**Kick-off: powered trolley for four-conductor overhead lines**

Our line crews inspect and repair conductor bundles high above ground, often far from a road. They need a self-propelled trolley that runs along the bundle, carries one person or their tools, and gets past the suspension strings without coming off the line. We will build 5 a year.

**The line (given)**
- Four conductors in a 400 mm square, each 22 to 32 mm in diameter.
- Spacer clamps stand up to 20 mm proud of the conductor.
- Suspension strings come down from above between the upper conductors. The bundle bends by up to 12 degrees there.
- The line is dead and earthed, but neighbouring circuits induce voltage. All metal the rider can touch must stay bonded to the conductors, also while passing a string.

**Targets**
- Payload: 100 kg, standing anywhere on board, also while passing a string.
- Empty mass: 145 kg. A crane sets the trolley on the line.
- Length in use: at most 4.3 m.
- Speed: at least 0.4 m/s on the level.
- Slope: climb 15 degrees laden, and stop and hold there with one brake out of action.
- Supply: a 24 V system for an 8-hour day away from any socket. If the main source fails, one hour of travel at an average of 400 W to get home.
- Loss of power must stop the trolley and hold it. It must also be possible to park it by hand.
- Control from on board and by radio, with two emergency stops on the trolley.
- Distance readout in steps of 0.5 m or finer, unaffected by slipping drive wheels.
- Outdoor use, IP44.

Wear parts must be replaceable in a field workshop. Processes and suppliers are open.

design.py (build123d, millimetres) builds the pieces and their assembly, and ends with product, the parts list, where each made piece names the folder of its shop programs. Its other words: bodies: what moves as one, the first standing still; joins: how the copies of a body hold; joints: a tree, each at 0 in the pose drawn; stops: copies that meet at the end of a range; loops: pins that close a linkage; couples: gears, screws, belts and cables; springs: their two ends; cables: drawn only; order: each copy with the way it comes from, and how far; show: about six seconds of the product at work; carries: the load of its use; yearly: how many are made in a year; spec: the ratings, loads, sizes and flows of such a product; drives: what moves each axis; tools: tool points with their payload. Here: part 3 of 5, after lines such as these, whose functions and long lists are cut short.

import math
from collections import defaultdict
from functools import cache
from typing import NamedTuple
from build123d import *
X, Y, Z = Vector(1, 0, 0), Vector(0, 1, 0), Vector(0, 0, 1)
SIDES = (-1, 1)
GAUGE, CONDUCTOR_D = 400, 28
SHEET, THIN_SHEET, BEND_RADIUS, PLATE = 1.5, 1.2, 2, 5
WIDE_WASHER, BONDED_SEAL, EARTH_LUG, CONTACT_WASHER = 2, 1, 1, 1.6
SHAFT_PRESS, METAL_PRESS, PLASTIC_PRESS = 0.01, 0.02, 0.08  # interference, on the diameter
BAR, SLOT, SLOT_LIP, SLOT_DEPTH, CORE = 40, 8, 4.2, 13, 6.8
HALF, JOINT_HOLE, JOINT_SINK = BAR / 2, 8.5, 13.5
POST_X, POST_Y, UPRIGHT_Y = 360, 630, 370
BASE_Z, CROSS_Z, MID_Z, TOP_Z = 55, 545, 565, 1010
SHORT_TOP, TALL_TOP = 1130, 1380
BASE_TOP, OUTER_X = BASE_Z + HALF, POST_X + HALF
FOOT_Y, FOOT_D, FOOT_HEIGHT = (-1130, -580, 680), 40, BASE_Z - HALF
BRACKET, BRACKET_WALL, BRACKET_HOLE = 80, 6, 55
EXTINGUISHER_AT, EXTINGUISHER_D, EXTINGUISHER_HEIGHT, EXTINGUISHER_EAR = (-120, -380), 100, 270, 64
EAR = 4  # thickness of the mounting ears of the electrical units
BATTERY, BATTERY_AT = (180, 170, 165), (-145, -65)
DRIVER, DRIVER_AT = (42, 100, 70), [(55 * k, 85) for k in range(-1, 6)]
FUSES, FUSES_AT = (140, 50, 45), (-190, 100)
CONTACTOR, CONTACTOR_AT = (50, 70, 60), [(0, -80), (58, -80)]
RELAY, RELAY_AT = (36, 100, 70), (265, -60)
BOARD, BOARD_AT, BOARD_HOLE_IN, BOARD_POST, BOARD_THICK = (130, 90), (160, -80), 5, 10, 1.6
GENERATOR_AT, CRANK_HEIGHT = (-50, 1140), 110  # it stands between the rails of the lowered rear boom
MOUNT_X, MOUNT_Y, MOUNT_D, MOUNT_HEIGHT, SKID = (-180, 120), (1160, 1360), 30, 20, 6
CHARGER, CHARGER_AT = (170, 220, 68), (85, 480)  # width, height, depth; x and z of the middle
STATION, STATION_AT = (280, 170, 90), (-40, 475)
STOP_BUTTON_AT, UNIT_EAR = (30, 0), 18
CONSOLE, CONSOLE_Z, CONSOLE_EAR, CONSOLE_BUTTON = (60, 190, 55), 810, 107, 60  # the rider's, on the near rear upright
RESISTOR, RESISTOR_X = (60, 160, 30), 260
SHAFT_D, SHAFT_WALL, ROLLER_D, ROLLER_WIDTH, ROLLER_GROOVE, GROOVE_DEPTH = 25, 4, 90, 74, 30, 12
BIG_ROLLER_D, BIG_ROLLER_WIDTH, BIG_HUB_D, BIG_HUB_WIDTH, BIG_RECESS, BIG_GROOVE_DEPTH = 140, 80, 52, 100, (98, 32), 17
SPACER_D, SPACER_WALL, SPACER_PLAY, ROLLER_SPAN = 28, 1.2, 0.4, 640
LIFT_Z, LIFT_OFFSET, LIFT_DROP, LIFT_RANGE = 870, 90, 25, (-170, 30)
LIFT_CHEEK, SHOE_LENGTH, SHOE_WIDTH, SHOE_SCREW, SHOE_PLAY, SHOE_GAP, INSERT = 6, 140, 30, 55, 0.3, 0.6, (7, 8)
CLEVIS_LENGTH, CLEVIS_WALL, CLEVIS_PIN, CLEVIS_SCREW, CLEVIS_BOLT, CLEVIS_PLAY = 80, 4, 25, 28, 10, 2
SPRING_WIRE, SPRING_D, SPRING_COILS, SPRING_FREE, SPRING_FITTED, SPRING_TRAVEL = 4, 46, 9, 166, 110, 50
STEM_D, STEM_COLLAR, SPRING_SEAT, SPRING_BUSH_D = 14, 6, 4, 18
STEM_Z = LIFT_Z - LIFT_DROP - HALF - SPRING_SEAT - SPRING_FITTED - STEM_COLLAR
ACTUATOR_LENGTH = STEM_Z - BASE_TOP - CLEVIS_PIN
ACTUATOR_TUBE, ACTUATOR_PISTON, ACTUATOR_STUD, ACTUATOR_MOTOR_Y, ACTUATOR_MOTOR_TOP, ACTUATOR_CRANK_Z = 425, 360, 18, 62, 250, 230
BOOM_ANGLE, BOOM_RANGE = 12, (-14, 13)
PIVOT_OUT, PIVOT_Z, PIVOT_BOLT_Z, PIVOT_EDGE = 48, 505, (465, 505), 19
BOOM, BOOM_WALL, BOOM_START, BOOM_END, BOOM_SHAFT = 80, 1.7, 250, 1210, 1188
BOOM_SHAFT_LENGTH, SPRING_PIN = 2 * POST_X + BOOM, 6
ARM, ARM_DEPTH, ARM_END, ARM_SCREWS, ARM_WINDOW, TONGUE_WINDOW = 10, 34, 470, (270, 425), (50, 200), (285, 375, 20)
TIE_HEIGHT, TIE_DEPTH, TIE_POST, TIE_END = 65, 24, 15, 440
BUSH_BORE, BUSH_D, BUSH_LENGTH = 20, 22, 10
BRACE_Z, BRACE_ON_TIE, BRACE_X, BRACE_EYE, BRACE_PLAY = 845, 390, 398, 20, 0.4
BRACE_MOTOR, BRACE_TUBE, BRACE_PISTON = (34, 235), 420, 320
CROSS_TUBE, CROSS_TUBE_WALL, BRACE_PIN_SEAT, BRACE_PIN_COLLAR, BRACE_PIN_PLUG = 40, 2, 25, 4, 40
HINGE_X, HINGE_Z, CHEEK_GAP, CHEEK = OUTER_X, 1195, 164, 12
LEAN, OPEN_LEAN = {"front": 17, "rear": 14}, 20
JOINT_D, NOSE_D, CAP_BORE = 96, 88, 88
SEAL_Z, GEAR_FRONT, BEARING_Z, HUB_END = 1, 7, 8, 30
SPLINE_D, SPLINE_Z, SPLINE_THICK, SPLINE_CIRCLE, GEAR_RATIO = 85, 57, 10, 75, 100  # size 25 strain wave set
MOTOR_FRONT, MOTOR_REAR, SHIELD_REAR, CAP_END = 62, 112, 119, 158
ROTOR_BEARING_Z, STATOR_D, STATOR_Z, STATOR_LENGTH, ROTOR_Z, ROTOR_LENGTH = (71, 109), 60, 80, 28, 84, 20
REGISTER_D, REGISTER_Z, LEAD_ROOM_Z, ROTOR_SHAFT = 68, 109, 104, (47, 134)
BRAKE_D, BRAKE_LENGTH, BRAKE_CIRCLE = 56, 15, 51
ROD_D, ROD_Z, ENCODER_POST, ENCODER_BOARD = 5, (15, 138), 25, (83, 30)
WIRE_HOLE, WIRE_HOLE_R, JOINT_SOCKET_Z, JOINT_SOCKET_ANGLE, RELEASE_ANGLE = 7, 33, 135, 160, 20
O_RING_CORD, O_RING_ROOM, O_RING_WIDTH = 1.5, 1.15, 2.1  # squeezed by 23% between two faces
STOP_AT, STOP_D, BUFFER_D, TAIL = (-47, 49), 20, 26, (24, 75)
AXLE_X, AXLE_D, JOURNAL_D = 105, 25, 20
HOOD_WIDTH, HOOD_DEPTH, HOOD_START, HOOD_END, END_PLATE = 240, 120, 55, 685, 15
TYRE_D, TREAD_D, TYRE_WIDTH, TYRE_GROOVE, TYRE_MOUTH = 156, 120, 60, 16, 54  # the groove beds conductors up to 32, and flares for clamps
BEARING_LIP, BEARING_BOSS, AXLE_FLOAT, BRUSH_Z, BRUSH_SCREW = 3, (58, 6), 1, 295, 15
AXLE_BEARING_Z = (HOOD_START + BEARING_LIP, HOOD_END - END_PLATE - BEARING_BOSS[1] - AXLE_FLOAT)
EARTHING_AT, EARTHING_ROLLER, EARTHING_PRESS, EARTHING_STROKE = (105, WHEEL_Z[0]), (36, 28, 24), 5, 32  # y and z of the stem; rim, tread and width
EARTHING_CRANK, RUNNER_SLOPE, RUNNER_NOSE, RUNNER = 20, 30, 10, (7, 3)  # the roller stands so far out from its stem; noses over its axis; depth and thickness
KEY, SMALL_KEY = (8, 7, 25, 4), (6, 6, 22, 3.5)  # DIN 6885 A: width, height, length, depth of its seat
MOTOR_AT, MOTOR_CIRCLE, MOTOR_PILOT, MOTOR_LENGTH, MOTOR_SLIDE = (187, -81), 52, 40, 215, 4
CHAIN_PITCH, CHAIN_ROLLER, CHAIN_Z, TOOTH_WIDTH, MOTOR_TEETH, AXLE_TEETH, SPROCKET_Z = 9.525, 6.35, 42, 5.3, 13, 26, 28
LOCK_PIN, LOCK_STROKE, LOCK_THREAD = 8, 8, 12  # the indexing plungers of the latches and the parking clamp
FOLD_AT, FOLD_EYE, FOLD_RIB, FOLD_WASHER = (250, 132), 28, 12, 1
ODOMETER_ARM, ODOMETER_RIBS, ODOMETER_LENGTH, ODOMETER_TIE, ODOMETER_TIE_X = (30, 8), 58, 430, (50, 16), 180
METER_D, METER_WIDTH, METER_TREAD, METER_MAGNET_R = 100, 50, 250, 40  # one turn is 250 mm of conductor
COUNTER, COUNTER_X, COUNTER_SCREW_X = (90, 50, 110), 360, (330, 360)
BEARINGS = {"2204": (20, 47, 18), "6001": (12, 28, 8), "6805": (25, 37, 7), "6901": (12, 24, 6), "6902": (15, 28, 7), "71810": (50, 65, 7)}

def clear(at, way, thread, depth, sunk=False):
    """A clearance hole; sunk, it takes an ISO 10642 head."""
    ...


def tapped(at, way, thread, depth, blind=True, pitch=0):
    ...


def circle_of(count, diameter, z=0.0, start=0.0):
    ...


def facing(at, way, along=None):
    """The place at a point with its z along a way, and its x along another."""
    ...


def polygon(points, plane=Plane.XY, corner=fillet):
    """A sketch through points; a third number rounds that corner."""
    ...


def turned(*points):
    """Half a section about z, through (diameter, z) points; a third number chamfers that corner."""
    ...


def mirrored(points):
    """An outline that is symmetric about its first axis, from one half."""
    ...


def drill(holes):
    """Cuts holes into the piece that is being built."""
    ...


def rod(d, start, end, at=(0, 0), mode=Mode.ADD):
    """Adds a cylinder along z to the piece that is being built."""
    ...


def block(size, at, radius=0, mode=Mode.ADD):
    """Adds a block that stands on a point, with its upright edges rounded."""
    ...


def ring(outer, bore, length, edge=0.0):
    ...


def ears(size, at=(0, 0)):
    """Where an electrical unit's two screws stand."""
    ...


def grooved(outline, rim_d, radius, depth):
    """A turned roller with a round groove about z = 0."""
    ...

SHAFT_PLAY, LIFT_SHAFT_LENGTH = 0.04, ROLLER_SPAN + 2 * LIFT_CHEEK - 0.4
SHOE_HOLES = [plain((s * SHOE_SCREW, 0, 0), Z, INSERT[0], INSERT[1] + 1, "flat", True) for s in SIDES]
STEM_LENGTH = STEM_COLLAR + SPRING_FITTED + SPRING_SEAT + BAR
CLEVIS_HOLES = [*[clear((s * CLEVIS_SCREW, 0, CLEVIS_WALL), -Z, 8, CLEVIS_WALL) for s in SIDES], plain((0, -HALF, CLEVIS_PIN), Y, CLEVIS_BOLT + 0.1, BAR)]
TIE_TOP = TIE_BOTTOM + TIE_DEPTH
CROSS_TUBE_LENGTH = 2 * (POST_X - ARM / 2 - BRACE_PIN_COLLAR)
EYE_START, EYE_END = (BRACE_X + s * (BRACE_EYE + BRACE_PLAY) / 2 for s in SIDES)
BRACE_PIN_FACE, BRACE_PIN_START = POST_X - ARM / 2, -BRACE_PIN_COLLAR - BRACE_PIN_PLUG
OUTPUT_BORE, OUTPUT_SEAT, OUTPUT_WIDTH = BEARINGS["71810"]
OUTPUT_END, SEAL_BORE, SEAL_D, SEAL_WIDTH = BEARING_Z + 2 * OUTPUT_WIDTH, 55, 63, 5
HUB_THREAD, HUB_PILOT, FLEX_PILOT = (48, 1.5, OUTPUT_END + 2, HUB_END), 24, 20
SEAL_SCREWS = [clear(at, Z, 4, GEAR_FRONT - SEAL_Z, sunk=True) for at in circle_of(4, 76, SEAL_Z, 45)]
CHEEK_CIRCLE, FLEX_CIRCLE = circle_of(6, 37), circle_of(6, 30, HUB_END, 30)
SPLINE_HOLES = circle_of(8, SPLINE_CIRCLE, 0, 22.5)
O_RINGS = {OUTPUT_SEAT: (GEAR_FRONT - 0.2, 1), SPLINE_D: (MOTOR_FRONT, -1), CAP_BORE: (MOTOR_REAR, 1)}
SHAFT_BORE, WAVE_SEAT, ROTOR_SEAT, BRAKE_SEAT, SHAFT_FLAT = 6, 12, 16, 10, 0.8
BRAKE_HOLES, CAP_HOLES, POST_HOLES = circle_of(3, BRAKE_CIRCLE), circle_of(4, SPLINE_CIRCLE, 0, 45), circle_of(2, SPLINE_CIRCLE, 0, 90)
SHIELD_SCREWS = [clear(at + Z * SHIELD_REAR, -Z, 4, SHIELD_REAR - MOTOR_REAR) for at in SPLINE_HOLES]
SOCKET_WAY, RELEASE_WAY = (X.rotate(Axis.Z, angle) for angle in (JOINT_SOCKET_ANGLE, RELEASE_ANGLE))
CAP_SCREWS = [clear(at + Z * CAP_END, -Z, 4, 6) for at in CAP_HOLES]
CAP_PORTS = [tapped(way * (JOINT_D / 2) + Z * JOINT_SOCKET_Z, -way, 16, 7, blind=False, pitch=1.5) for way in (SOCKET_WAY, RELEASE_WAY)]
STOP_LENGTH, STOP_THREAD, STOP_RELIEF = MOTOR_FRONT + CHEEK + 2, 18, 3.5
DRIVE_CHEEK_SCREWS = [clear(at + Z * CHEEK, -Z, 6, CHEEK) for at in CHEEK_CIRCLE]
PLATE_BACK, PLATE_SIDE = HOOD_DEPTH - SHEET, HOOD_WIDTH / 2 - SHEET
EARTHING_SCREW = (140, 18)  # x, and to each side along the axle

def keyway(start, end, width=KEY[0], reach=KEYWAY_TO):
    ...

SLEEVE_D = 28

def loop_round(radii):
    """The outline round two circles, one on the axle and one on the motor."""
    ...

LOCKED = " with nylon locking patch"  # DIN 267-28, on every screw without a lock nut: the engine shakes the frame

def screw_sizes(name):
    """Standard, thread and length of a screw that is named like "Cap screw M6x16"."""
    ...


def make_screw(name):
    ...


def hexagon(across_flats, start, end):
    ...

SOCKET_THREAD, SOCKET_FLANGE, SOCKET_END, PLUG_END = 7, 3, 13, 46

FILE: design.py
LEAD_PLUG, LEAD_PLUG_AT = (8, 18, 7), (-22, 0, SHIELD_REAR + BRAKE_LENGTH)


def make_lead_plug():
    with BuildPart() as part:
        block(LEAD_PLUG, (0, 0, 0), 1)
    return part.part


def make_board_post(length):
    with BuildPart() as part:
        hexagon(5.5, 0, length)
        rod(3, -4.5, 0)
        rod(3, length - 6, length, mode=Mode.SUBTRACT)
    return part.part


def make_inner_ring(number):
    bore, outer, width = BEARINGS[number]
    return ring(bore + 0.32 * (outer - bore), bore, width)


def make_outer_ring(number):
    bore, outer, width = BEARINGS[number]
    return ring(outer, bore + 0.32 * (outer - bore) + 0.6, width, 0.3)


def self_aligning(outer_ring):
    """The two rings of a 2204, which meet on a sphere."""
    bore, outer, width = BEARINGS["2204"]
    with BuildPart() as part:
        add(ring(outer, bore, width, 0.3))
        with Locations(Z * width / 2):
            Sphere(17.3 if outer_ring else 17, mode=Mode.SUBTRACT if outer_ring else Mode.INTERSECT)
    return part.part


def make_key(size):
    width, height, length, _ = size
    with BuildPart() as part:
        with BuildSketch():
            SlotOverall(length, width)
        extrude(amount=height)
    return part.part


def make_pin(d, length):
    with BuildPart() as part:
        revolve(turned((0, 0), (d, 0, d / 20), (d, length, d / 20), (0, length)), Axis.Z)
    return part.part


def make_magnet_screw():
    return make_screw("Set screw M4x8")


def make_o_ring(bore):
    with BuildPart() as part:
        Torus((bore + O_RING_CORD) / 2, O_RING_CORD / 2)
    return part.part


def make_plain_bush():
    return ring(BUSH_D + PLASTIC_PRESS, BUSH_BORE, BUSH_LENGTH, 0.4)


def make_foot():
    with BuildPart() as part:
        revolve(turned((0, -10), (8, -10), (8, 0), (FOOT_D, 0), (FOOT_D - 4, FOOT_HEIGHT, 2), (0, FOOT_HEIGHT)), Axis.Z)
    return part.part


def make_rubber_mount():
    with BuildPart() as part:
        rod(MOUNT_D, 0, MOUNT_HEIGHT)
        rod(8, -10, 0)
        rod(8, MOUNT_HEIGHT - 12, MOUNT_HEIGHT, mode=Mode.SUBTRACT)
    return part.part


BRACKET_HOLES = [clear((BRACKET_HOLE, 0, BRACKET_WALL), -Z, 8, BRACKET_WALL), clear((BRACKET_WALL, 0, BRACKET_HOLE), -X, 8, BRACKET_WALL)]


def make_corner_bracket():
    with BuildPart() as part:
        extrude(polygon([(0, 0), (BRACKET, 0), (BRACKET, BRACKET_WALL), (BRACKET_WALL, BRACKET), (0, BRACKET)], Plane.XZ), HALF - 1, both=True)
        block((BRACKET, BAR - 8, BRACKET), (BRACKET / 2 + BRACKET_WALL, 0, BRACKET_WALL), mode=Mode.SUBTRACT)
        drill(BRACKET_HOLES)
    return part.part


# The ribs of plugs and caps are drawn as a plain press fit
def make_rail_cap():
    with BuildPart() as part:
        block((BAR, BAR, 3), (0, 0, 0), 2)
        rod(CORE + PLASTIC_PRESS, -10, 0)
    return part.part


def make_boom_cap():
    with BuildPart() as part:
        block((BOOM, BOOM, 4), (0, 0, 0), 3)
        with GridLocations(BAR, BAR, 2, 2):
            rod(CORE + PLASTIC_PRESS, -10, 0)
    return part.part


def make_ball_knob():
    with BuildPart() as part:
        with Locations((0, 0, 14)):
            Sphere(16)
        split(bisect_by=Plane.XY)
        rod(8, 0, 14, mode=Mode.SUBTRACT)
    return part.part


def make_grip():
    with BuildPart() as part:
        revolve(turned((8, 0), (16, 0), (22, 45), (20, 60, 3), (0, 60), (0, 14), (8, 14)), Axis.Z)
    return part.part


PLUNGER_TOP, PLUNGER_COLLAR = 10, (2 - LOCK_THREAD, 6 - LOCK_THREAD)


def make_plunger():
    """z = 0 is the face that it is screwed against."""
    low, high = PLUNGER_COLLAR
    with BuildPart() as part:
        rod(16, -LOCK_THREAD, 0)
        hexagon(19, 0, PLUNGER_TOP)
        for d, start, end in ((LOCK_PIN + 0.1, -LOCK_THREAD, low), (10.1, low, high + LOCK_STROKE), (6.1, high, PLUNGER_TOP)):
            rod(d, start, end, mode=Mode.SUBTRACT)
    return part.part


def make_plunger_pin():
    (low, high), tip, top = PLUNGER_COLLAR, -LOCK_THREAD - LOCK_STROKE, PLUNGER_TOP
    with BuildPart() as part:
        revolve(turned((0, tip), (LOCK_PIN, tip, 0.6), (LOCK_PIN, low), (10, low), (10, high), (6, high), (6, top), (17, top), (17, top + 10), (31, top + 15), (31, top + 22, 3), (0, top + 22)), Axis.Z)
    return part.part


SENSOR_DEPTH = HALF - BUSH_D / 2 - 0.2


def make_latch_sensor():
    """Senses the bolt through the wall of its plastic bush."""
    with BuildPart() as part:
        rod(8, -SENSOR_DEPTH, 22)
        hexagon(13, 0, 4)
    return part.part


# ---------------------------------------------------------------- Drive parts

FLEX_BOSS, FLEX_D = 6, 62


def make_flexspline():
    end = SPLINE_Z + SPLINE_THICK - 1
    with BuildPart() as part:
        revolve(turned((FLEX_PILOT, HUB_END), (40, HUB_END), (40, HUB_END + 2), (FLEX_D, HUB_END + 2), (FLEX_D, end), (FLEX_D - 1.2, end), (FLEX_D - 1.2, HUB_END + 2.6),
                       (41, HUB_END + 2.6), (41, HUB_END + FLEX_BOSS), (FLEX_PILOT, HUB_END + FLEX_BOSS)), Axis.Z)
        drill([clear(at, Z, 6, FLEX_BOSS) for at in FLEX_CIRCLE])
    return part.part


def make_circular_spline():
    with BuildPart() as part:
        add(ring(SPLINE_D - 0.02, FLEX_D + 0.6, SPLINE_THICK, 0.3))
        drill([clear(at, Z, 4, SPLINE_THICK) for at in SPLINE_HOLES])
    return part.part


WAVE_HUB = 24
WAVE_SCREW = tapped((WAVE_HUB / 2, 0, ROTOR_SHAFT[0] + 4.5), -X, 4, WAVE_HUB / 2, blind=False)


def make_wave_generator():
    start, end = ROTOR_SHAFT[0], SPLINE_Z + SPLINE_THICK - 1
    with BuildPart() as part:
        revolve(turned((WAVE_SEAT, start), (WAVE_HUB, start), (WAVE_HUB, end - 10), (FLEX_D - 1.6, end - 10, 0.5), (FLEX_D - 1.6, end), (WAVE_SEAT, end)), Axis.Z)
        drill([WAVE_SCREW])
    return part.part


def make_stator():
    """A stack between two rings of end turns."""
    low, high = ROTOR_Z - STATOR_Z, ROTOR_Z - STATOR_Z + ROTOR_LENGTH
    with BuildPart() as part:
        revolve(turned((38, 0), (STATOR_D - 0.04, 0), (STATOR_D - 0.04, high), (50, high), (50, STATOR_LENGTH), (38, STATOR_LENGTH), (38, high), (36, high), (36, low), (38, low)), Axis.Z)
    return part.part


def make_rotor():
    return ring(35, ROTOR_SEAT, ROTOR_LENGTH)


def make_lip_seal():
    with BuildPart() as part:
        revolve(turned((SEAL_BORE, 0), (SEAL_D + 0.2, 0), (SEAL_D + 0.2, SEAL_WIDTH), (SEAL_D - 2, SEAL_WIDTH), (SEAL_D - 2, 1.5), (SEAL_BORE + 2, 1.5), (SEAL_BORE + 2, 4), (SEAL_BORE, 4)), Axis.Z)
    return part.part


def make_stop_buffer():
    return ring(BUFFER_D, STOP_D + 0.05, STOP_LENGTH - MOTOR_FRONT)


def make_sprocket_washer():
    return ring(20, 5.3, 1.5)


def make_friction_washer():
    return ring(26, 10.5, FOLD_WASHER)


def make_brake():
    with BuildPart() as part:
        revolve(turned((14, 0), (BRAKE_D, 0), (BRAKE_D, BRAKE_LENGTH, 0.5), (14, BRAKE_LENGTH), (14, 6.3), (37, 6.3), (37, 1.7), (14, 1.7)), Axis.Z)
        with Locations(facing(RELEASE_WAY * (BRAKE_D / 2 + 3) + Z * (BRAKE_LENGTH - 3), RELEASE_WAY)):
            Cylinder(3, 10)  # hand release
        drill([clear(at, Z, 3, BRAKE_LENGTH) for at in BRAKE_HOLES])
    return part.part


def make_brake_disc():
    with BuildPart() as part:
        with BuildSketch(Plane.XY.offset(2)):
            Circle(18)
            add(Circle(BRAKE_SEAT / 2, mode=Mode.PRIVATE) & Rectangle(2 * (BRAKE_SEAT / 2 - SHAFT_FLAT + 0.02), BRAKE_SEAT, mode=Mode.PRIVATE), mode=Mode.SUBTRACT)
            add(Circle(BRAKE_SEAT / 2, mode=Mode.PRIVATE) & Rectangle(BRAKE_SEAT, BRAKE_SEAT, align=(Align.MAX, Align.CENTER), mode=Mode.PRIVATE), mode=Mode.SUBTRACT)
        extrude(amount=4)
    return part.part


MOTOR_THREADS = [tapped(at, Z, 5, 12) for at in circle_of(4, MOTOR_CIRCLE)]
MOTOR_SHAFT_END, MOTOR_SHOULDER, MOTOR_PLUG = SPROCKET_Z - HOOD_START - END_PLATE, -18, (0, 40, 190)


def make_gearmotor():
    """Planetary gear, motor, brake and encoder, with one socket."""
    with BuildPart() as part:
        revolve(turned((17.2, -3), (MOTOR_PILOT - 0.03, -3), (MOTOR_PILOT - 0.03, 0), (60, 0, 1), (60, 62, 1), (56, 62), (56, 70), (60, 70, 1), (60, 172, 1), (56, 172), (56, MOTOR_LENGTH, 3), (0, MOTOR_LENGTH), (0, 20), (17.2, 20)), Axis.Z)
        with Locations(facing((0, MOTOR_PLUG[1] - 10, MOTOR_PLUG[2]), Y)):
            Cylinder(10, 20)
        with Locations(facing(Z * MOTOR_PLUG[2], (-X).rotate(Axis.Z, 12))):
            rod(8, 20, 95)  # the brake's release lever, on the hood's open side
            rod(16, 85, 110)
        drill(MOTOR_THREADS)
    return part.part


MOTOR_SHAFT_THREAD = tapped((0, 0, MOTOR_SHAFT_END + 0.5), Z, 5, 13)


def make_gearmotor_shaft():
    with BuildPart() as part:
        revolve(turned((0, MOTOR_SHAFT_END + 0.5), (14, MOTOR_SHAFT_END + 0.5, 0.5), (14, MOTOR_SHOULDER), (17, MOTOR_SHOULDER), (17, 19.8), (0, 19.8)), Axis.Z)
        block((4, 5, 22), (7, 0, MOTOR_SHAFT_END + 4))  # its key
        drill([MOTOR_SHAFT_THREAD])
    return part.part


def tip_radius(teeth):
    return CHAIN_PITCH / math.sin(math.pi / teeth) / 2 + 0.3 * CHAIN_ROLLER


def toothed(teeth):
    """Adds a sprocket's rim; each gap is a roller's seat."""
    with BuildSketch(Plane.XY.offset(CHAIN_Z - SPROCKET_Z - TOOTH_WIDTH / 2)) as sketch:
        Circle(tip_radius(teeth))
        with PolarLocations(tip_radius(teeth) - 0.3 * CHAIN_ROLLER + 2, teeth):
            SlotCenterToCenter(4, CHAIN_ROLLER + 0.1, mode=Mode.SUBTRACT)
    extrude(sketch.sketch, TOOTH_WIDTH)


def make_axle_sprocket():
    end = AXLE_BEARING_Z[0] - SPROCKET_Z
    with BuildPart() as part:
        toothed(AXLE_TEETH)
        rod(36, 0, end - 3)
        rod(SLEEVE_D, 0, end)
        rod(JOURNAL_D, 0, end, mode=Mode.SUBTRACT)
        keyway(0, end, SMALL_KEY[0], JOURNAL_D / 2 + 2.8)
    return part.part


def make_motor_sprocket():
    end = MOTOR_SHOULDER - MOTOR_SHAFT_END
    with BuildPart() as part:
        toothed(MOTOR_TEETH)
        rod(28, 0, end)
        rod(14, 0, end, mode=Mode.SUBTRACT)
        keyway(0, end, 5, 9.3)
    return part.part


def make_chain():
    """Its links are drawn as one band that straddles the teeth"""
    radii = [tip_radius(teeth) for teeth in (AXLE_TEETH, MOTOR_TEETH)]
    with BuildPart() as part:
        extrude(loop_round([r + 2.2 for r in radii]), 5.5, both=True)
        extrude(loop_round([r - 6 for r in radii]), 5.5, both=True, mode=Mode.SUBTRACT)
        extrude(loop_round(radii), TOOTH_WIDTH / 2 + 0.2, both=True, mode=Mode.SUBTRACT)
    return part.part


BRUSH_BASE, BRUSH_REACH = 10, HOOD_DEPTH - SHEET - SPACER_D / 2
BRUSH_THREADS = [tapped((s * BRUSH_SCREW, 0, 0), Z, 5, BRUSH_BASE, blind=False) for s in SIDES]


def make_earthing_brush():
    """A sprung carbon in a brass holder; z = 0 lies on the hood."""
    with BuildPart() as part:
        block((2 * BRUSH_SCREW + 12, 16, BRUSH_BASE), (0, 0, 0), 3)
        rod(13, BRUSH_BASE, BRUSH_REACH - 8)
        block((8, 8, 8), (0, 0, BRUSH_REACH - 8))
        drill(BRUSH_THREADS)
    return part.part


# The earthing roller's unit: z runs up from the roller's axis towards the hood's back, and +x points to the hood's side wall
EARTHING_X = AXLE_X - TREAD_D / 2 + EARTHING_ROLLER[1] / 2 - EARTHING_PRESS
EARTHING_BARREL, EARTHING_COLLAR, EARTHING_WALL = (22, 56, 124), (66, 72), PLATE_SIDE - EARTHING_AT[0]
EARTHING_STEM, EARTHING_TAIL, EARTHING_BRIDGE = 10, 8, (16, 15, 4)  # the square stem and its round tail; the fork's bridge: length, underside and thickness
EARTHING_THREADS = [tapped((EARTHING_WALL, s * EARTHING_SCREW[1], EARTHING_SCREW[0] - EARTHING_X), -X, 5, 10, blind=False) for s in SIDES]

def make_earthing_holder():
    """Holds the spring, and guides the stem at both ends; a braid inside joins its two terminals to the roller."""
    (d, start, end), (low, high) = EARTHING_BARREL, EARTHING_COLLAR
    with BuildPart() as part:
        rod(d, start, end)
        block((10, 2 * EARTHING_SCREW[1] + 14, 24), (EARTHING_WALL - 5, 0, EARTHING_SCREW[0] - EARTHING_X - 12), 2)
        block((EARTHING_STEM + 0.2, EARTHING_STEM + 0.2, low - start), (0, 0, start), mode=Mode.SUBTRACT)
        rod(17.2, low, high + EARTHING_STROKE, mode=Mode.SUBTRACT)
        rod(EARTHING_TAIL + 0.2, high, end, mode=Mode.SUBTRACT)
        drill(EARTHING_THREADS)
    return part.part


def make_earthing_roller():
    """A bare aluminium roller in a fork, whose runners lift it over a spacer's clamp from either side; roller and fork are drawn as one"""
    (rim, tread, width), (depth, thick), (length, under, bridge) = EARTHING_ROLLER, RUNNER, EARTHING_BRIDGE
    slope, inside = math.radians(RUNNER_SLOPE), width / 2 + 1
    keel, rise = rim / 2 / math.cos(slope), depth / math.cos(slope)
    reach, foot = (keel + RUNNER_NOSE) / math.tan(slope), rise / 2 - keel + EARTHING_CRANK * math.tan(slope)
    with BuildSketch() as cheek:
        with Locations((EARTHING_CRANK, 0)):
            add(polygon([(0, -keel, rim / 2), (reach, RUNNER_NOSE), (reach, RUNNER_NOSE + rise, 2), (0, rise - keel), (-reach, RUNNER_NOSE + rise, 2), (-reach, RUNNER_NOSE)]))
        add(polygon([(0, foot), (EARTHING_CRANK, rise / 2 - keel), (2 * EARTHING_CRANK, foot), (length / 2, under + bridge), (-length / 2, under + bridge)]))
    with BuildPart() as part:
        with Locations(facing((EARTHING_CRANK, 0, 0), Y)):
            add(grooved(mirrored([(0, width / 2), (rim, width / 2, 0.5)]), rim, TYRE_GROOVE, (rim - tread) / 2))
            Cylinder(4, 2 * inside)
        for side in SIDES:
            extrude(Plane.XZ.offset(side * (inside + thick / 2)) * cheek.sketch, thick / 2, both=True)
        block((length, 2 * inside, bridge), (0, 0, under))
        block((EARTHING_STEM, EARTHING_STEM, EARTHING_COLLAR[0] - under), (0, 0, under))
        rod(17, *EARTHING_COLLAR)
        rod(EARTHING_TAIL, EARTHING_COLLAR[1], EARTHING_BARREL[2])
    return part.part


def eye(z, outer, bore, width, way):
    """Adds an eye on the z axis, bored along a way."""
    with Locations(facing((0, 0, z), way)):
        Cylinder(outer / 2, width)
        Cylinder(bore / 2, width, mode=Mode.SUBTRACT)


def make_actuator():
    """Gear case with its motor beside the tube; z = 0 is its lower pin."""
    with BuildPart() as part:
        block((64, 124, 65), (0, 33, 20), 24)
        rod(58, 85, ACTUATOR_MOTOR_TOP, (0, ACTUATOR_MOTOR_Y))
        rod(16, ACTUATOR_MOTOR_TOP, ACTUATOR_MOTOR_TOP + 14, (0, ACTUATOR_MOTOR_Y))
        rod(50, 85, ACTUATOR_TUBE)
        rod(36.2, ACTUATOR_PISTON + LIFT_RANGE[0], ACTUATOR_PISTON + 20 + LIFT_RANGE[1], mode=Mode.SUBTRACT)
        rod(25.2, ACTUATOR_PISTON, ACTUATOR_TUBE, mode=Mode.SUBTRACT)
        rod(20, 6, 20)
        with Locations(facing((30, ACTUATOR_MOTOR_Y, ACTUATOR_CRANK_Z), X)):
            Cylinder(9, 20)  # for the hand crank, at the motor's top, where it swings clear of the deck
        eye(0, 28, CLEVIS_BOLT, BAR - 2 * CLEVIS_WALL - CLEVIS_PLAY, Y)
    return part.part


def make_actuator_rod():
    with BuildPart() as part:
        rod(36, ACTUATOR_PISTON, ACTUATOR_PISTON + 20)
        rod(25, ACTUATOR_PISTON, ACTUATOR_LENGTH)
        rod(12, ACTUATOR_LENGTH, ACTUATOR_LENGTH + ACTUATOR_STUD)
    return part.part


def brace_span(lift=0.0):
    """From the pin on the upright to the pin on the tie, outward and up, with the boom lifted so many degrees."""
    tie = Vector(BRACE_ON_TIE, TIE_HEIGHT).rotate(Axis.Z, BOOM_ANGLE + lift)
    return Vector(POST_Y + PIVOT_OUT - UPRIGHT_Y, PIVOT_Z - BRACE_Z) + tie


BRACE_LENGTH = brace_span().length
BRACE_STROKE = [brace_span(lift).length - BRACE_LENGTH for lift in reversed(BOOM_RANGE)]


BRACE_SOCKET, BRACE_CRANK_Z = Vector(0, -32, 70), 150


def make_brace_tube():
    """An in-line actuator: brake, motor and gear at its upper eye, then the screw's tube."""
    (start, end), (shortest, longest) = BRACE_MOTOR, BRACE_STROKE
    with BuildPart() as part:
        revolve(turned((0, 12), (18, 12), (18, start), (45, start, 3), (45, end, 5), (32, end), (32, BRACE_TUBE, 2), (20.1, BRACE_TUBE), (20.1, BRACE_PISTON + 15 + longest),
                       (26.1, BRACE_PISTON + 15 + longest), (26.1, BRACE_PISTON + shortest), (0, BRACE_PISTON + shortest)), Axis.Z)
        with Locations(facing(BRACE_SOCKET + Y * 7, Y)):
            Cylinder(8, 14)  # for the cable
        with Locations(facing((0, 0, BRACE_CRANK_Z), X)):
            Cylinder(9, 52)  # takes the hand crank from either side, so that it swings outside the frame
        eye(0, 34, BUSH_BORE, BRACE_EYE, X)
    return part.part


def make_brace_rod():
    with BuildPart() as part:
        rod(26, BRACE_PISTON, BRACE_PISTON + 15)
        rod(20, BRACE_PISTON, BRACE_LENGTH - 30)
        rod(16, BRACE_LENGTH - 30, BRACE_LENGTH - 12)
        eye(BRACE_LENGTH, 34, BUSH_BORE, BRACE_EYE, X)
    return part.part


# ---------------------------------------------------------------- Generator: y up, z forward from the fan's face

ENGINE_SCREWS = [clear((x - GENERATOR_AT[0], SKID - CRANK_HEIGHT, GENERATOR_AT[1] - y), -Y, 8, SKID) for x in MOUNT_X for y in MOUNT_Y]
CYLINDER_TILT, EXHAUST_AT, IGNITION_AT = 25, Vector(-140, 140, -158), Vector(110, -50, -130)
ENGINE_STUDS = {
    name: [tapped(Vector(at) + apart * s, way, 6, 12) for s in SIDES]
    for name, at, apart, way in (
        ("Fan shroud", (0, 0, -95), X * 60, -Z),
        ("Alternator", (0, 0, -220), X * 60, Z),
        ("Fuel tank", (0, 94, -155), X * 30, -Y),
        ("Air cleaner", (-200, 100, -71), X * 14, -Y),
        ("Muffler", EXHAUST_AT, Z * 15, -Y),
    )
}


def studs(name):
    with Locations([facing(hole.at, hole.way) for hole in ENGINE_STUDS[name]]):
        Cylinder(3, 20)


def make_engine():
    """Crankcase on its skid, with the finned cylinder leaning to -x."""
    with BuildPart() as part:
        block((340, SKID, 240), (sum(MOUNT_X) / 2 - GENERATOR_AT[0], SKID / 2 - CRANK_HEIGHT, GENERATOR_AT[1] - MOUNT_Y[1] - 20))
        block((190, 200, 125), (0, -6, -220), 30)
        with Locations(facing((0, 0, -158), (-X).rotate(Axis.Z, -CYLINDER_TILT), Z)):
            with Locations((0, 0, 150)):
                Box(84, 84, 150)
            with Locations([(0, 0, 110 + 14 * k) for k in range(7)]):
                Box(112, 112, 4)
        block((76, 110, 80), (-200, 45, -116), 14)  # carburettor
        with Locations(facing((-200, -25, -76), Y)):
            Cylinder(26, 40)
        with Locations(facing(EXHAUST_AT - Y * 30, Y)):
            Cylinder(22, 60)
        with Locations(facing(IGNITION_AT - X * 10, X)):
            Cylinder(7, 20)  # socket of the ignition's run input
        drill(ENGINE_SCREWS + sum(ENGINE_STUDS.values(), []))
    return part.part


def make_fan_shroud():
    with BuildPart() as part:
        revolve(turned((0, -95), (204, -95), (204, -34, 10), (176, -34), (168, 0, 10), (0, 0)), Axis.Z)
        block((80, 100, 56), (-118, -10, -95), 16)
        with PolarLocations(60, 18):
            Box(26, 8, 8, mode=Mode.SUBTRACT)  # air slots
        studs("Fan shroud")
    return part.part


def make_alternator():
    with BuildPart() as part:
        revolve(turned((0, -345), (170, -345, 8), (170, -220), (0, -220)), Axis.Z)
        with Locations(facing((92, 0, -310), X)):
            Cylinder(14, 24)  # socket
        studs("Alternator")
    return part.part


def make_fuel_tank():
    with BuildPart() as part:
        block((250, 150, 250), (50, 195, -280))
        fillet(part.edges(), 28)
        block((100, 30, 90), (0, 109, -200))
        with Locations(facing((70, 274, -150), Y)):
            Cylinder(32, 18)  # filler cap
        studs("Fuel tank")
    return part.part


def make_air_cleaner():
    with BuildPart() as part:
        block((150, 130, 112), (-170, 220, -122))
        fillet(part.edges(), 14)
        block((50, 60, 50), (-200, 130, -96))
        studs("Air cleaner")
    return part.part


def make_muffler():
    with BuildPart() as part:
        block((160, 130, 190), (-170, 220, -330))
        block((40, 210, 100), (-230, 180, -330))
        block((172, 6, 202), (-170, 288, -336), 2)  # the guard's lid
        with Locations([(-250, 220, -158 - 22 * k) for k in range(8)]):
            Box(6, 110, 8, mode=Mode.SUBTRACT)  # ribs of the guard
        with Locations(facing(EXHAUST_AT + Y * 15, Y)):
            Cylinder(22, 30)
        studs("Muffler")
    return part.part


# ---------------------------------------------------------------- Electrical units


def eared(size, sockets):
    """A closed unit on two ears, with sockets on its top."""
    with BuildPart() as part:
        block((min(size[0], 40), size[1] + 28, EAR), (0, 0, 0), 4)
        block(size, (0, 0, 0), 3)
        for at in sockets:
            block((16, 14, 10), (*at, size[2]), 2)
        drill([clear((*at, EAR), -Z, 5, EAR) for at in ears(size)])
    return part.part


BATTERY_POLES = [(-60, 55), (-20, 55)]
DRIVER_SOCKETS = [(s * 10, y) for y in (40, 20, 0, -20, -40) for s in SIDES]  # two each: motors, plus, minus, commands, enable
FUSE_SOCKETS = [(x, 0) for x in (-60, -40, -20, 0, 20, 40, 60)]  # battery minus, battery plus, charger, control board, contactor, bus minus, brakes
CONTACTOR_SOCKETS = [(-12, 20), (12, 20), (0, -20)]  # in, out, coil with mirror contact
RELAY_SOCKETS = [(-9, 40), (9, 20), (-9, 0), (-9, -20), (-9, -40), (9, 40), (9, 0)]  # stop loops, ignition, control board, both contactors, enable, brakes' supply


def make_battery():
    return eared(BATTERY, BATTERY_POLES)


def make_driver():
    return eared(DRIVER, DRIVER_SOCKETS)


def make_fuse_block():
    return eared(FUSES, FUSE_SOCKETS)


def make_contactor():
    return eared(CONTACTOR, CONTACTOR_SOCKETS)


def make_safety_relay():
    return eared(RELAY, RELAY_SOCKETS)


RESISTOR_SCREWS = [clear((0, s * (MOUNT_Y[1] - MOUNT_Y[0]) / 2, EAR), -Z, 8, EAR) for s in SIDES]


def make_braking_resistor():
    length, height = RESISTOR[1:]
    with BuildPart() as part:
        block((30, MOUNT_Y[1] - MOUNT_Y[0] + 24, EAR), (0, 0, 0), 4)
        block(RESISTOR, (0, 0, 0), 2)
        with Locations([(8 * k, 0, height) for k in range(-3, 4)]):
            Box(4, length, 12, mode=Mode.SUBTRACT)  # fins
        drill(RESISTOR_SCREWS)
    return part.part


def hung_screws(size, at):
    """The two screws by which a housing hangs on a cross rail."""
    return [clear((s * (size[0] / 2 + UNIT_EAR), CROSS_Z - at[1], BRACKET_WALL), -Z, 8, BRACKET_WALL) for s in SIDES]


def hung(size, at, sockets):
    block((size[0] + 4 * UNIT_EAR, 30, BRACKET_WALL), (0, CROSS_Z - at[1], 0), 6)
    for x in sockets:
        with Locations(facing((x, -size[1] / 2, size[2] / 2), Y)):
            Cylinder(10, 24)
    drill(hung_screws(size, at))


def make_charger():
    (w, h, deep) = CHARGER
    with BuildPart() as part:
        extrude(polygon([(-w / 2, -h / 2, 50), (w / 2, -h / 2, 50), (w / 2, h / 2, 8), (-w / 2, h / 2, 8)]), deep)
        fillet(part.edges().group_by(Axis.Z)[-1], 5)
        hung(CHARGER, CHARGER_AT, (-20, 20))
    return part.part


STATION_SOCKETS = (100, -100)  # to the box, and to the rider's console
STOP_BUTTON_THREAD = tapped((*STOP_BUTTON_AT, STATION[2]), -Z, 22, 20, blind=False, pitch=1.5)
CONSOLE_THREAD = STOP_BUTTON_THREAD._replace(at=Vector(0, CONSOLE_BUTTON, CONSOLE[2]))
CONSOLE_SCREWS = [clear((0, s * CONSOLE_EAR, EAR), -Z, 5, EAR) for s in SIDES]
CONSOLE_SOCKET, CONSOLE_WALL = Vector(18, -CONSOLE[1] / 2 - 12, 22), 4


def make_control_station():
    with BuildPart() as part:
        block(STATION, (0, 0, 0), 14)
        fillet(part.edges().group_by(Axis.Z)[-1], 6)
        for x, y, d, height in ((-90, 30, 26, 10), (-90, -30, 26, 10), (-35, 0, 14, 50), (95, 20, 36, 18)):  # buttons, travel lever, main switch
            rod(d, STATION[2], STATION[2] + height, (x, y))
        hung(STATION, STATION_AT, STATION_SOCKETS)
        drill([STOP_BUTTON_THREAD])
    return part.part


def make_console():
    with BuildPart() as part:
        block(CONSOLE, (0, 0, 0), 10)
        fillet(part.edges().group_by(Axis.Z)[-1], 5)
        block((CONSOLE[0] - 2 * CONSOLE_WALL, CONSOLE[1] - 2 * CONSOLE_WALL, CONSOLE[2] - CONSOLE_THREAD.depth - CONSOLE_WALL + 1), (0, 0, CONSOLE_WALL), 6, Mode.SUBTRACT)
        block((24, 2 * CONSOLE_EAR + 16, EAR), (0, 0, 0), 4)
        for x, y, d, height in ((0, 0, 12, 40), *[(s * 13, y, 16, 5) for s in SIDES for y in (-40, -68)]):  # travel lever, buttons
            rod(d, CONSOLE[2], CONSOLE[2] + height, (x, y))
        with Locations(facing(CONSOLE_SOCKET + Y * 7, Y)):
            Cylinder(8, 14)
        drill([CONSOLE_THREAD, *CONSOLE_SCREWS])
    return part.part


def make_stop_button():
    with BuildPart() as part:
        revolve(turned((0, -18), (22, -18), (22, 0), (30, 0), (30, 14), (18, 14), (18, 22), (50, 22), (50, 36, 5), (0, 36)), Axis.Z)
    return part.part


COUNTER_THREADS = [tapped((x - COUNTER_X, 0, 0), -Z, 6, 16) for x in COUNTER_SCREW_X]


def make_distance_counter():
    """Its pick-up reaches through the arm to the wheel's magnet."""
    with BuildPart() as part:
        block(COUNTER, (0, 0, -COUNTER[2]), 10)
        rod(12, 0, ODOMETER_ARM[1] + 3, (ODOMETER_LENGTH - METER_MAGNET_R - COUNTER_X, 0))
        with Locations(facing((-COUNTER[0] / 2, 0, -20), X)):
            Cylinder(7, 20)
        drill(COUNTER_THREADS)
    return part.part


EXTINGUISHER_SCREWS = [clear((0, s * EXTINGUISHER_EAR, EAR), -Z, 8, EAR) for s in SIDES]


def make_fire_extinguisher():
    with BuildPart() as part:
        rod(EXTINGUISHER_D, EAR, EXTINGUISHER_HEIGHT)
        fillet(part.edges().group_by(Axis.Z)[-1], 36)
        rod(26, EXTINGUISHER_HEIGHT, EXTINGUISHER_HEIGHT + 24)
        block((70, 16, 8), (-15, 0, EXTINGUISHER_HEIGHT + 24), 4)
        block((60, 2 * EXTINGUISHER_EAR + 26, EAR), (0, 0, 0), 12)
        drill(EXTINGUISHER_SCREWS)
    return part.part


# ---------------------------------------------------------------- Where each copy stands, and the order of assembly

PLACES, BODIES = defaultdict(list), defaultdict(list, frame=[])
JOINS, JOINTS, STOPS, LOOPS, COUPLES, SPRINGS, DRIVES, TOOLS = [], [], [], [], [], [], [], []
ENDS = {"front": -1, "rear": 1}


def numbers(vector):
    return [round(v, 4) + 0.0 for v in vector]


def axis_of(place):
    return Plane(place).z_dir


def mouths(holes, at=Location()):
    """The places of the screws that go into these holes."""
    return [at * facing(hole.at, -hole.way) for hole in holes]


def backs(holes, at=Location(), extra=0.0):
    """The places of nuts behind these holes."""
    return [at * facing(hole.at + hole.way * (hole.depth + extra), hole.way) for hole in holes]


class Unit:
    """Pieces that are built up together on the bench. Places and ways are in the unit's own frame."""

    names = []

    def __init__(self, name, at=Location(), body="frame"):
        Unit.names.append(name)
        self.name, self.at, self.body, self.steps = f"{name} {Unit.names.count(name)}", at, body, []

    def part(self, name, at=Location(), body=None):
        return Unit(name, self.at * at, body or self.body)

    def point(self, at):
        return numbers((self.at * Pos(Vector(at))).position)

    def way(self, way):
        return numbers(axis_of(self.at * facing((0, 0, 0), way)))

    def copy(self, name, at, body=None):
        PLACES[name].append(self.at * at)
        BODIES[body or self.body].append(f"{name}-{len(PLACES[name])}")
        return f"{name}-{len(PLACES[name])}"

    def step(self, copies, way=None, travel=0):
        self.steps.append({"put": copies, "from": self.way(way), "travel": round(travel, 1)} if travel else {"put": copies})

    def round_corner(self, *moves):
        """Adds further moves, counted outward, to the way of what was brought in last."""
        step = self.steps[-1]
        first = Vector(step.pop("from")) * step.pop("travel")
        step["path"] = [numbers(first), *[numbers(Vector(self.way(move)) * move.length) for move in moves]]

    def put(self, name, at=Location(), way=None, travel=0, body=None, join=None):
        """One copy, brought in from a way; join: the copy that it is fast to, and how."""
        copy = self.copy(name, at, body)
        self.step([copy], way, travel)
        if join:
            JOINS.append([copy, *join])
        return copy

    def along(self, name, places, travel, body=None, join=None):
        """Copies that each come in along their own z."""
        by_way, copies = defaultdict(list), [self.copy(name, at, body) for at in places]
        for at, copy in zip(places, copies):
            by_way[tuple(numbers(axis_of(at)))].append(copy)
        for way, batch in by_way.items():
            self.step(batch, way, travel)
        JOINS.extend([copy, *join] for copy in copies if join)
        return copies

    def screws(self, name, places, body=None, room=1):
        return self.along(name + LOCKED, places, screw_sizes(name)[2] + room, body)

    def washers(self, places, travel=25):
        """Wide washers. Gives the places on top of them."""
        self.along("Wide washer", places, travel)
        return [at * Pos(0, 0, WIDE_WASHER) for at in places]

    def sealed(self, d, places):
        """Bonded seals shut the screw holes of a housing. Gives the places on top of them."""
        self.along(f"Bonded seal M{d}", places, 10)
        return [at * Pos(0, 0, BONDED_SEAL) for at in places]

    def o_ring(self, bore, way, travel):
        face, into = O_RINGS[bore]
        self.put(f"O-ring {bore}", Pos(0, 0, face + into * O_RING_ROOM / 2), way, travel)

    def bolts(self, name, places, grip, nut_washer=False):
        (_, d, length), behind = screw_sizes(name), [at * facing(Z * -grip, -Z) for at in places]
        self.along(name, places, length + SLOT_DEPTH)
        self.along(f"Lock nut M{d}", self.washers(behind) if nut_washer else behind, length - grip + 1)

    def joint_screws(self, places):
        """Each goes through the profile whose middle is at its place, and into the core of the one behind it."""
        self.along("Cap screw M8x50" + LOCKED, [at * Pos(0, 0, HALF - SLOT_DEPTH) for at in places], 51 + SLOT_DEPTH)

    def pin_end(self, at):
        """A wide washer and a screw in the end of a pin."""
        washer = self.put("Wide washer", at, axis_of(at), 10)
        self.screws("Button screw M8x16", [at * Pos(0, 0, WIDE_WASHER)])
        return washer

    def lock(self, name, at):
        """An indexing plunger. Gives its pin, which its spring keeps in."""
        pair = [self.copy("Plunger", at), self.copy("Plunger pin", at, name)]
        self.step(pair, axis_of(at), LOCK_THREAD + LOCK_STROKE + 1)
        self.joint(name, "slide", self.body, at.position, axis_of(at), (0, LOCK_STROKE), holds_by=pair)
        self.stops(name, (0, LOCK_STROKE), pair)
        return pair[1]

    def slot_screws(self, name, places, grip, rail, room=1):
        """Screws into slot nuts, which are slid into the rail before it is fitted."""
        for at in places:
            seat = self.at * at * Pos(0, 0, -grip)
            rail.nuts.append(rail.copy("Slot nut", rail.at.inverse() * facing(seat.position, axis_of(seat), axis_of(rail.at))))
        if len(rail.nuts) == len(places):
            rail.step(rail.nuts, Z, rail.length)
        return self.screws(name, places, room=room) if name else []

    def rail(self, name, at, length):
        rail = self.part(name, at)
        rail.piece, rail.length, rail.nuts = rail.put(name), length, []
        return rail

    def bearing(self, number, at, way, travel, inner_body=None, outer_body=None, seat=None, shaft=None):
        rings = [self.copy(f"Bearing {number} inner ring", at, inner_body), self.copy(f"Bearing {number} outer ring", at, outer_body)]
        self.step(rings, way, travel)
        JOINS.extend([copy, host, "press"] for copy, host in zip(rings, (shaft, seat)) if host)
        return rings

    def fit(self, unit, way=None, travel=0):
        if len(unit.steps) == 1 and not hasattr(unit, "nuts"):
            return self.step(unit.steps[0]["put"], way, travel)
        self.steps.append({"group": unit.name, "steps": unit.steps})
        self.step([f"@{unit.name}"], way, travel)

    def joint(self, name, kind, on, at, axis, span=None, **more):
        JOINTS.append({"name": name, "type": kind, "on": on, "moves": name, "at": self.point(at), "axis": self.way(axis), **({"range": list(span)} if span else {}), **more})

    def stops(self, name, span, *pairs):
        STOPS.extend({"joint": name, "at": at, "between": pair} for at, pair in zip(span, pairs * 2))


def fit_rollers(unit, name, middle, reach):
    """Three rollers and their spacers go on from the +x end of a shaft that reaches so far."""
    on_shaft = lambda x: facing((x, 0, 0), X)
    spacers = [("Outer spacer", -ROLLER_SPAN / 2), ("Inner spacer", (ROLLER_WIDTH - GAUGE) / 2), ("Inner spacer", ROLLER_WIDTH / 2), ("Outer spacer", (ROLLER_WIDTH + GAUGE) / 2)]
    for k, (spacer, start) in enumerate(spacers):
        unit.put(spacer, on_shaft(start + SPACER_PLAY / 2), X, reach - start)
        if k < 3:
            x, body = (k - 1) * GAUGE / 2, f"{name} roller {k + 1}"
            roller = unit.part("Roller with bearings", on_shaft(x), body)
            shell = roller.put(middle if k == 1 else "Roller")
            seat = ROLLER_WIDTH / 2 - BEARINGS["6805"][2]
            roller.put("Bearing spacer", Pos(0, 0, -seat), Z, BIG_HUB_WIDTH, unit.body)
            for s in SIDES:
                roller.bearing("6805", facing(Z * s * seat, Z * s), Z * s, 30, unit.body, seat=shell)
            unit.fit(roller, X, reach - x + BIG_HUB_WIDTH / 2)
            unit.joint(body, "hinge", unit.body, (x, 0, 0), X)
            if k == 1:
                unit.middle = shell


def fit_actuator(trolley, end, rail):
    name, foot = f"{end} lift", Pos(0, ENDS[end] * POST_Y + LIFT_OFFSET, BASE_TOP)
    trolley.put("Clevis", foot, Z, 30)
    trolley.slot_screws("Button screw M8x16", mouths(CLEVIS_HOLES[:2], foot), CLEVIS_WALL, rail)
    pair = [trolley.copy("Lift actuator", foot * Pos(0, 0, CLEVIS_PIN)), trolley.copy("Lift actuator rod", foot * Pos(0, 0, CLEVIS_PIN), name)]
    trolley.step(pair, Z, 40)
    trolley.along("Shoulder screw", mouths(CLEVIS_HOLES[2:], foot), BAR + 15)
    trolley.along("Lock nut M8", backs(CLEVIS_HOLES[2:], foot), 15)
    trolley.joint(name, "slide", "frame", foot.position, Z, LIFT_RANGE)
    trolley.stops(name, LIFT_RANGE, pair)
    DRIVES.append({"joint": name, "by": pair, "rated": 1500, "peak": 2000, "speed": 15, "brake": True})


def cheek_with_shoe(lift, s):
    cheek, face = lift.part("Cheek with shoe"), X * s * (ROLLER_SPAN / 2 + LIFT_CHEEK)
    cheek.put("Lift cheek", facing(X * (s * (ROLLER_SPAN + LIFT_CHEEK) / 2 - LIFT_CHEEK / 2), X, Y))
    shoe = cheek.part("Shoe with inserts", facing(face, X * s, Z))
    slider = shoe.put("Lift shoe")
    shoe.along("Insert", mouths(SHOE_HOLES), 10, join=(slider, "press"))
    cheek.fit(shoe, X * s, 20)
    cheek.screws("Cap screw M6x12", [facing((s * ROLLER_SPAN / 2, 0, t * SHOE_SCREW), X * -s) for t in SIDES])
    return cheek


def fit_lift(trolley, end):
    name, carriage, y = f"{end} lift", f"{end} lift carriage", ENDS[end] * POST_Y
    stem = trolley.part("Stem", Pos(0, y + LIFT_OFFSET, STEM_Z), name)
    stem.steps = trolley.steps
    shank = stem.put("Spring stem", Location(), Z, ACTUATOR_STUD + 1, join=(f"Lift actuator rod-{len(PLACES['Spring stem']) + 1}", "glue"))  # screwed on with thread locker
    spring = stem.put("Lift spring", Pos(0, 0, STEM_COLLAR), Z, STEM_LENGTH)
    SPRINGS.append({"copy": spring, "from": [name, stem.point(Z * STEM_COLLAR)], "to": [carriage, stem.point(Z * (STEM_COLLAR + SPRING_FITTED))]})
    lift = trolley.part("Clamp lift", Pos(0, y, LIFT_Z), carriage)
    lift.joint(carriage, "slide", name, (0, 0, 0), Z, (-SPRING_TRAVEL, 0))
    lift.put("Lift shaft", facing(X * (-LIFT_SHAFT_LENGTH / 2), X))
    fit_rollers(lift, carriage, "Roller", LIFT_SHAFT_LENGTH / 2)
    bar = lift.part("Bar with bush", Pos(0, LIFT_OFFSET, -LIFT_DROP))
    profile = bar.put("Lift bar", facing(X * (-ROLLER_SPAN / 2), X, Y))
    bush = bar.put("Spring bush", Pos(0, 0, -HALF), -Z, BAR + 1, join=(profile, "press"))
    for s in SIDES:
        lift.fit(cheek_with_shoe(lift, s), X * s, 20)
        if s < 0:
            lift.fit(bar, X, 20)
        lift.screws("Button screw M8x25", [facing((s * (ROLLER_SPAN / 2 + LIFT_CHEEK), LIFT_OFFSET, -LIFT_DROP), X * s)])
    trolley.fit(lift, Z, TALL_TOP - LIFT_Z + SHOE_LENGTH)
    trolley.stops(carriage, (-SPRING_TRAVEL, 0), [bush, shank], [profile, stem.pin_end(Pos(0, 0, STEM_LENGTH))])
    TOOLS.append({"on": lift.middle, "at": lift.point(Z * (ROLLER_D / 2 - GROOVE_DEPTH)), "payload_kg": 50})


def boom_side(boom, s):
    """One rail with its arm."""
    side = boom.part("Boom side", Pos(s * POST_X, 0, 0))
    side.profile = side.put("Boom rail", Pos(0, 0, BOOM_START))
    arm = side.part("Arm with pin")
    plate = arm.put("Boom arm", facing(X * ARM / 2, -X, Z))
    arm.put("Plain bush", facing(X * -ARM / 2, X), X, BUSH_LENGTH + 1, join=(plate, "press"))
    side.pin = arm.put("Brace pin", facing((-s * ARM / 2, TIE_HEIGHT, BRACE_ON_TIE), X * s), X * -s, EYE_END - BRACE_PIN_FACE + 1, join=(plate, "press"))
    side.fit(arm, -Z, ARM_END - BOOM_START + 10)
    side.put("Tie post", facing((0, BOOM / 2, ARM_SCREWS[1]), Y), X, 20)
    side.screws("Cap screw M6x55", [facing((0, TIE_TOP, ARM_SCREWS[1]), Y)])
    side.screws("Button screw M6x16", [facing((0, -BOOM / 2, ARM_SCREWS[0]), -Y)])
    if side.point((0, 0, 0))[0] < 0:
        side.put("Boom cap", Pos(0, 0, BOOM_END), Z, 15, join=(side.profile, "press"))
    side.put("Pivot sleeve", facing(X * -HALF, X), X, BAR, "frame")
    side.along("Pivot spacer", [facing(X * t * (ARM + SPACER_PLAY) / 2, X * t) for t in SIDES], HALF, "frame")
    return side


PIVOT = Vector(0, -POST_Y - PIVOT_OUT, PIVOT_Z)


def end_of(trolley, end):
    """One end of the trolley, turned so that it is laid out like the front."""
    half = trolley.part("Half", Rot(0, 0, 90 + 90 * ENDS[end]))
    half.steps = trolley.steps
    return half


def fit_pivot_plates(half):
    for s in SIDES:
        for t in SIDES:
            half.put("Pivot plate", facing(PIVOT + X * (s * POST_X + t * (HALF + PLATE / 2) + PLATE / 2), -X, -Y), -Y, BAR + 10)
        half.bolts("Button screw M8x60", [facing((s * (OUTER_X + PLATE), -POST_Y, z), X * s) for z in PIVOT_BOLT_Z], BAR + 2 * PLATE)


BRACE_WAY = Vector(0, -brace_span().X, brace_span().Y)


def brace_frame(s):
    """At the front: z runs down the brace from its upper eye."""
    return facing((s * BRACE_X, -UPRIGHT_Y, BRACE_Z), BRACE_WAY, X)


def fit_boom(trolley, end):
    name, half = f"{end} boom", end_of(trolley, end)
    outward = (-Y).rotate(Axis.X, -BOOM_ANGLE)
    boom = half.part("Boom", facing(PIVOT, outward, X), name)
    boom.joint(name, "hinge", "frame", (0, 0, 0), -X, BOOM_RANGE)
    sides = [boom_side(boom, s) for s in SIDES]
    boom.fit(sides[0])
    axle = boom.part("Boom shaft", Pos(0, 0, BOOM_SHAFT))
    axle.steps = boom.steps
    axle.put("Boom shaft", facing(X * (-BOOM_SHAFT_LENGTH / 2), X, Z), X, BOOM + 10)
    fit_rollers(axle, name, "Large roller", BOOM_SHAFT_LENGTH / 2)
    tube = boom.put("Cross tube", facing((-CROSS_TUBE_LENGTH / 2, TIE_HEIGHT, BRACE_ON_TIE), X), X, BRACE_PIN_PLUG + 1, join=(sides[0].pin, "glue"))
    boom.fit(sides[1], X, BOOM + 10)
    JOINS.append([tube, sides[1].pin, "glue"])
    for s, side in zip(SIDES, sides):
        axle.put("Spring pin", facing((s * POST_X, -BOOM / 2, 0), Y), Y, BOOM + 1, join=(side.profile, "press"))
    half.fit(boom, outward, 80)
    half.bolts("Button screw M8x60", [facing(PIVOT + X * s * (OUTER_X + PLATE), X * s) for s in SIDES], BAR + 2 * PLATE)
    boom.steps = trolley.steps
    for s, hand in zip(SIDES, ("left", "right")):
        case, piston, top = f"{end} {hand} brace", f"{end} {hand} brace rod", brace_frame(s).position
        pair = [half.copy("Brace tube", brace_frame(s), case), half.copy("Brace rod", brace_frame(s), piston)]
        half.step(pair, X * s, BRACE_EYE + 5)
        half.pin_end(facing((s * EYE_END, -UPRIGHT_Y, BRACE_Z), X * s))
        boom.pin_end(facing((s * EYE_END, TIE_HEIGHT, BRACE_ON_TIE), X * s))
        half.joint(case, "hinge", "frame", top, X, (-10, 10))  # free on its pin, it swings as the boom leads it
        half.joint(piston, "slide", case, top, BRACE_WAY, BRACE_STROKE)
        half.stops(piston, BRACE_STROKE, pair)
        LOOPS.append({"between": [piston, name], "at": half.point(top + BRACE_WAY), "axis": half.way(X)})
    # Both braces drive the boom, each with 6000 N and 7500 N at its peak, on a lever of 0.2 m lowered and 0.25 m on the line; one is named
    DRIVES.append({"joint": name, "by": pair, "rated": 2400, "peak": 3000, "speed": 1.5, "brake": True})
    TOOLS.append({"on": axle.middle, "at": axle.point(Y * (ROLLER_D / 2 - GROOVE_DEPTH)), "payload_kg": 180})


def swing_frame(end):
    return facing((HINGE_X, ENDS[end] * POST_Y - CHEEK_GAP / 2, HINGE_Z), Y, X)

def swing_joint(trolley, end):
    head, rotor, lean = f"{end} head", f"{end} swing rotor", LEAN[end]
    joint = trolley.part("Swing joint", swing_frame(end))
    at, out = lambda z: Pos(0, 0, z), Rot(0, 0, lean)
    housing = joint.put("Motor housing")
    front_bearing = joint.bearing("6902", at(ROTOR_BEARING_Z[0]), Z, 45, rotor, seat=housing)
    stator = joint.put("Swing stator", at(STATOR_Z), Z, 35, join=(housing, "glue"))
    spindle = joint.part("Rotor with shaft", body=rotor)
    shaft = spindle.put("Rotor shaft")
    magnets = spindle.put("Swing rotor", at(ROTOR_Z), Z, 55, join=(shaft, "glue"))
    spindle.bearing("6901", at(ROTOR_BEARING_Z[1]), Z, 30, outer_body="frame", shaft=shaft)
    joint.fit(spindle, Z, 70)
    JOINS.append([front_bearing[0], shaft, "press"])
    wave = joint.put("Wave generator", Location(), -Z, 25, rotor)
    joint.screws("Set screw M4x6", [facing((WAVE_SEAT / 2 - SHAFT_FLAT + 6, 0, WAVE_SCREW.at.Z), X)], rotor)
    shield = joint.put("End shield", Location(), Z, 30)
    joint.put("Lead bush", Pos(-WIRE_HOLE_R, 0, MOTOR_REAR), Z, 15, join=(shield, "glue"))
    joint.o_ring(CAP_BORE, Z, 30)

    gear = joint.part("Gear stage")
    gear.put("Gear housing")
    output = gear.part("Hub with bearings", out, head)
    hub = output.put("Output hub")
    for k in (0, 1):
        output.bearing("71810", at(BEARING_Z + k * OUTPUT_WIDTH), Z, 30, outer_body="frame", shaft=hub)
    output.put("Hub nut", at(OUTPUT_END), Z, 15, join=(hub, "glue"))  # with thread locker
    gear.fit(output, -Z, 35)
    gear.o_ring(OUTPUT_SEAT, -Z, 15)
    lid = gear.put("Seal ring", Location(), -Z, 15)
    gear.screws("Sunk screw M4x12", mouths(SEAL_SCREWS))
    gear.put("Lip seal", at(SEAL_Z), -Z, 15, join=(lid, "press"))
    flex = gear.put("Flexspline", out, Z, 40, head)
    gear.screws("Cap screw M6x16", [out * Pos(p + Z * FLEX_BOSS) for p in FLEX_CIRCLE], head)
    stem = gear.put("Encoder rod", Location(), Z, 60, head, (hub, "glue"))
    gear.put("Circular spline", at(SPLINE_Z), Z, 15)
    gear.o_ring(SPLINE_D, Z, 15)
    joint.fit(gear, -Z, 100)
    joint.screws("Cap screw M4x70", mouths(SHIELD_SCREWS))

    brake = joint.copy("Swing brake", at(SHIELD_REAR))
    joint.step([brake, joint.copy("Swing brake disc", at(SHIELD_REAR), rotor)], Z, 25)
    joint.screws("Cap screw M3x25", [Pos(p + Z * (SHIELD_REAR + BRAKE_LENGTH)) for p in BRAKE_HOLES])
    joint.put("Lead plug", Pos(LEAD_PLUG_AT), Z, 10, join=(brake, "glue"))
    joint.put("Magnet", at(ROD_Z[1]), Z, 10, head, (stem, "glue"))  # magnetised across its diameter
    joint.along("Long board post", [Pos(p + Z * SHIELD_REAR) for p in POST_HOLES], 10)
    back = SHIELD_REAR + ENCODER_POST + BOARD_THICK
    joint.put("Encoder board", facing(Z * back, -Z, Y), Z, 10)
    joint.screws("Button screw M3x6", [Pos(p + Z * back) for p in POST_HOLES])
    # Both ports are screwed in with thread sealant on the bench, while the leads hang free; these are plugged in with the cap held over the joint
    cover = joint.part("Cap with socket")
    cap = cover.put("Joint cap")
    cover.along("Panel socket", mouths(CAP_PORTS[:1]), SOCKET_THREAD + 1)
    cover.along("Blanking plug", mouths(CAP_PORTS[1:]), SOCKET_THREAD + 1)
    joint.fit(cover, Z, 45)
    joint.screws("Cap screw M4x45", joint.sealed(4, mouths(CAP_SCREWS)))
    joint.along("Cable plug", mouths(CAP_PORTS[:1]), SOCKET_END)
    joint.bearing("6805", at(CHEEK_GAP), Z, 10, outer_body=head, shaft=cap)
    stop = facing((*STOP_AT, MOTOR_FRONT), -Z)
    pin = joint.put("Stop pin", stop, -Z, 20, join=(housing, "glue"))  # screwed in with thread locker
    joint.put("Stop buffer", stop * at(MOTOR_FRONT), -Z, 20, join=(pin, "glue"))
    cheek = out * facing((0, 0, 0), -Z, X)
    joint.put("Drive cheek", cheek, -Z, 20, head)
    joint.screws("Cap screw M6x25", mouths(DRIVE_CHEEK_SCREWS, cheek), head)
    joint.put("Idler cheek", at(CHEEK_GAP + CHEEK) * cheek, Z, 20, head)

    joint.joint(head, "hinge", "frame", Z * (CHEEK_GAP / 2), Z, (-90 - lean, OPEN_LEAN - lean))
    joint.joint(rotor, "hinge", "frame", Z * ROTOR_Z, Z)
    COUPLES.append({"follows": rotor, "drive": head, "ratio": -GEAR_RATIO, "between": [wave, flex], "unit": True})
    # 0.8 N m lasting and 2.3 N m peak at the motor, at 100:1 and 75%; the driver limits the peak to what the gear bears
    DRIVES.append({"joint": head, "by": [stator, magnets], "rated": 60, "peak": 150, "speed": 30, "brake": True})
    return joint
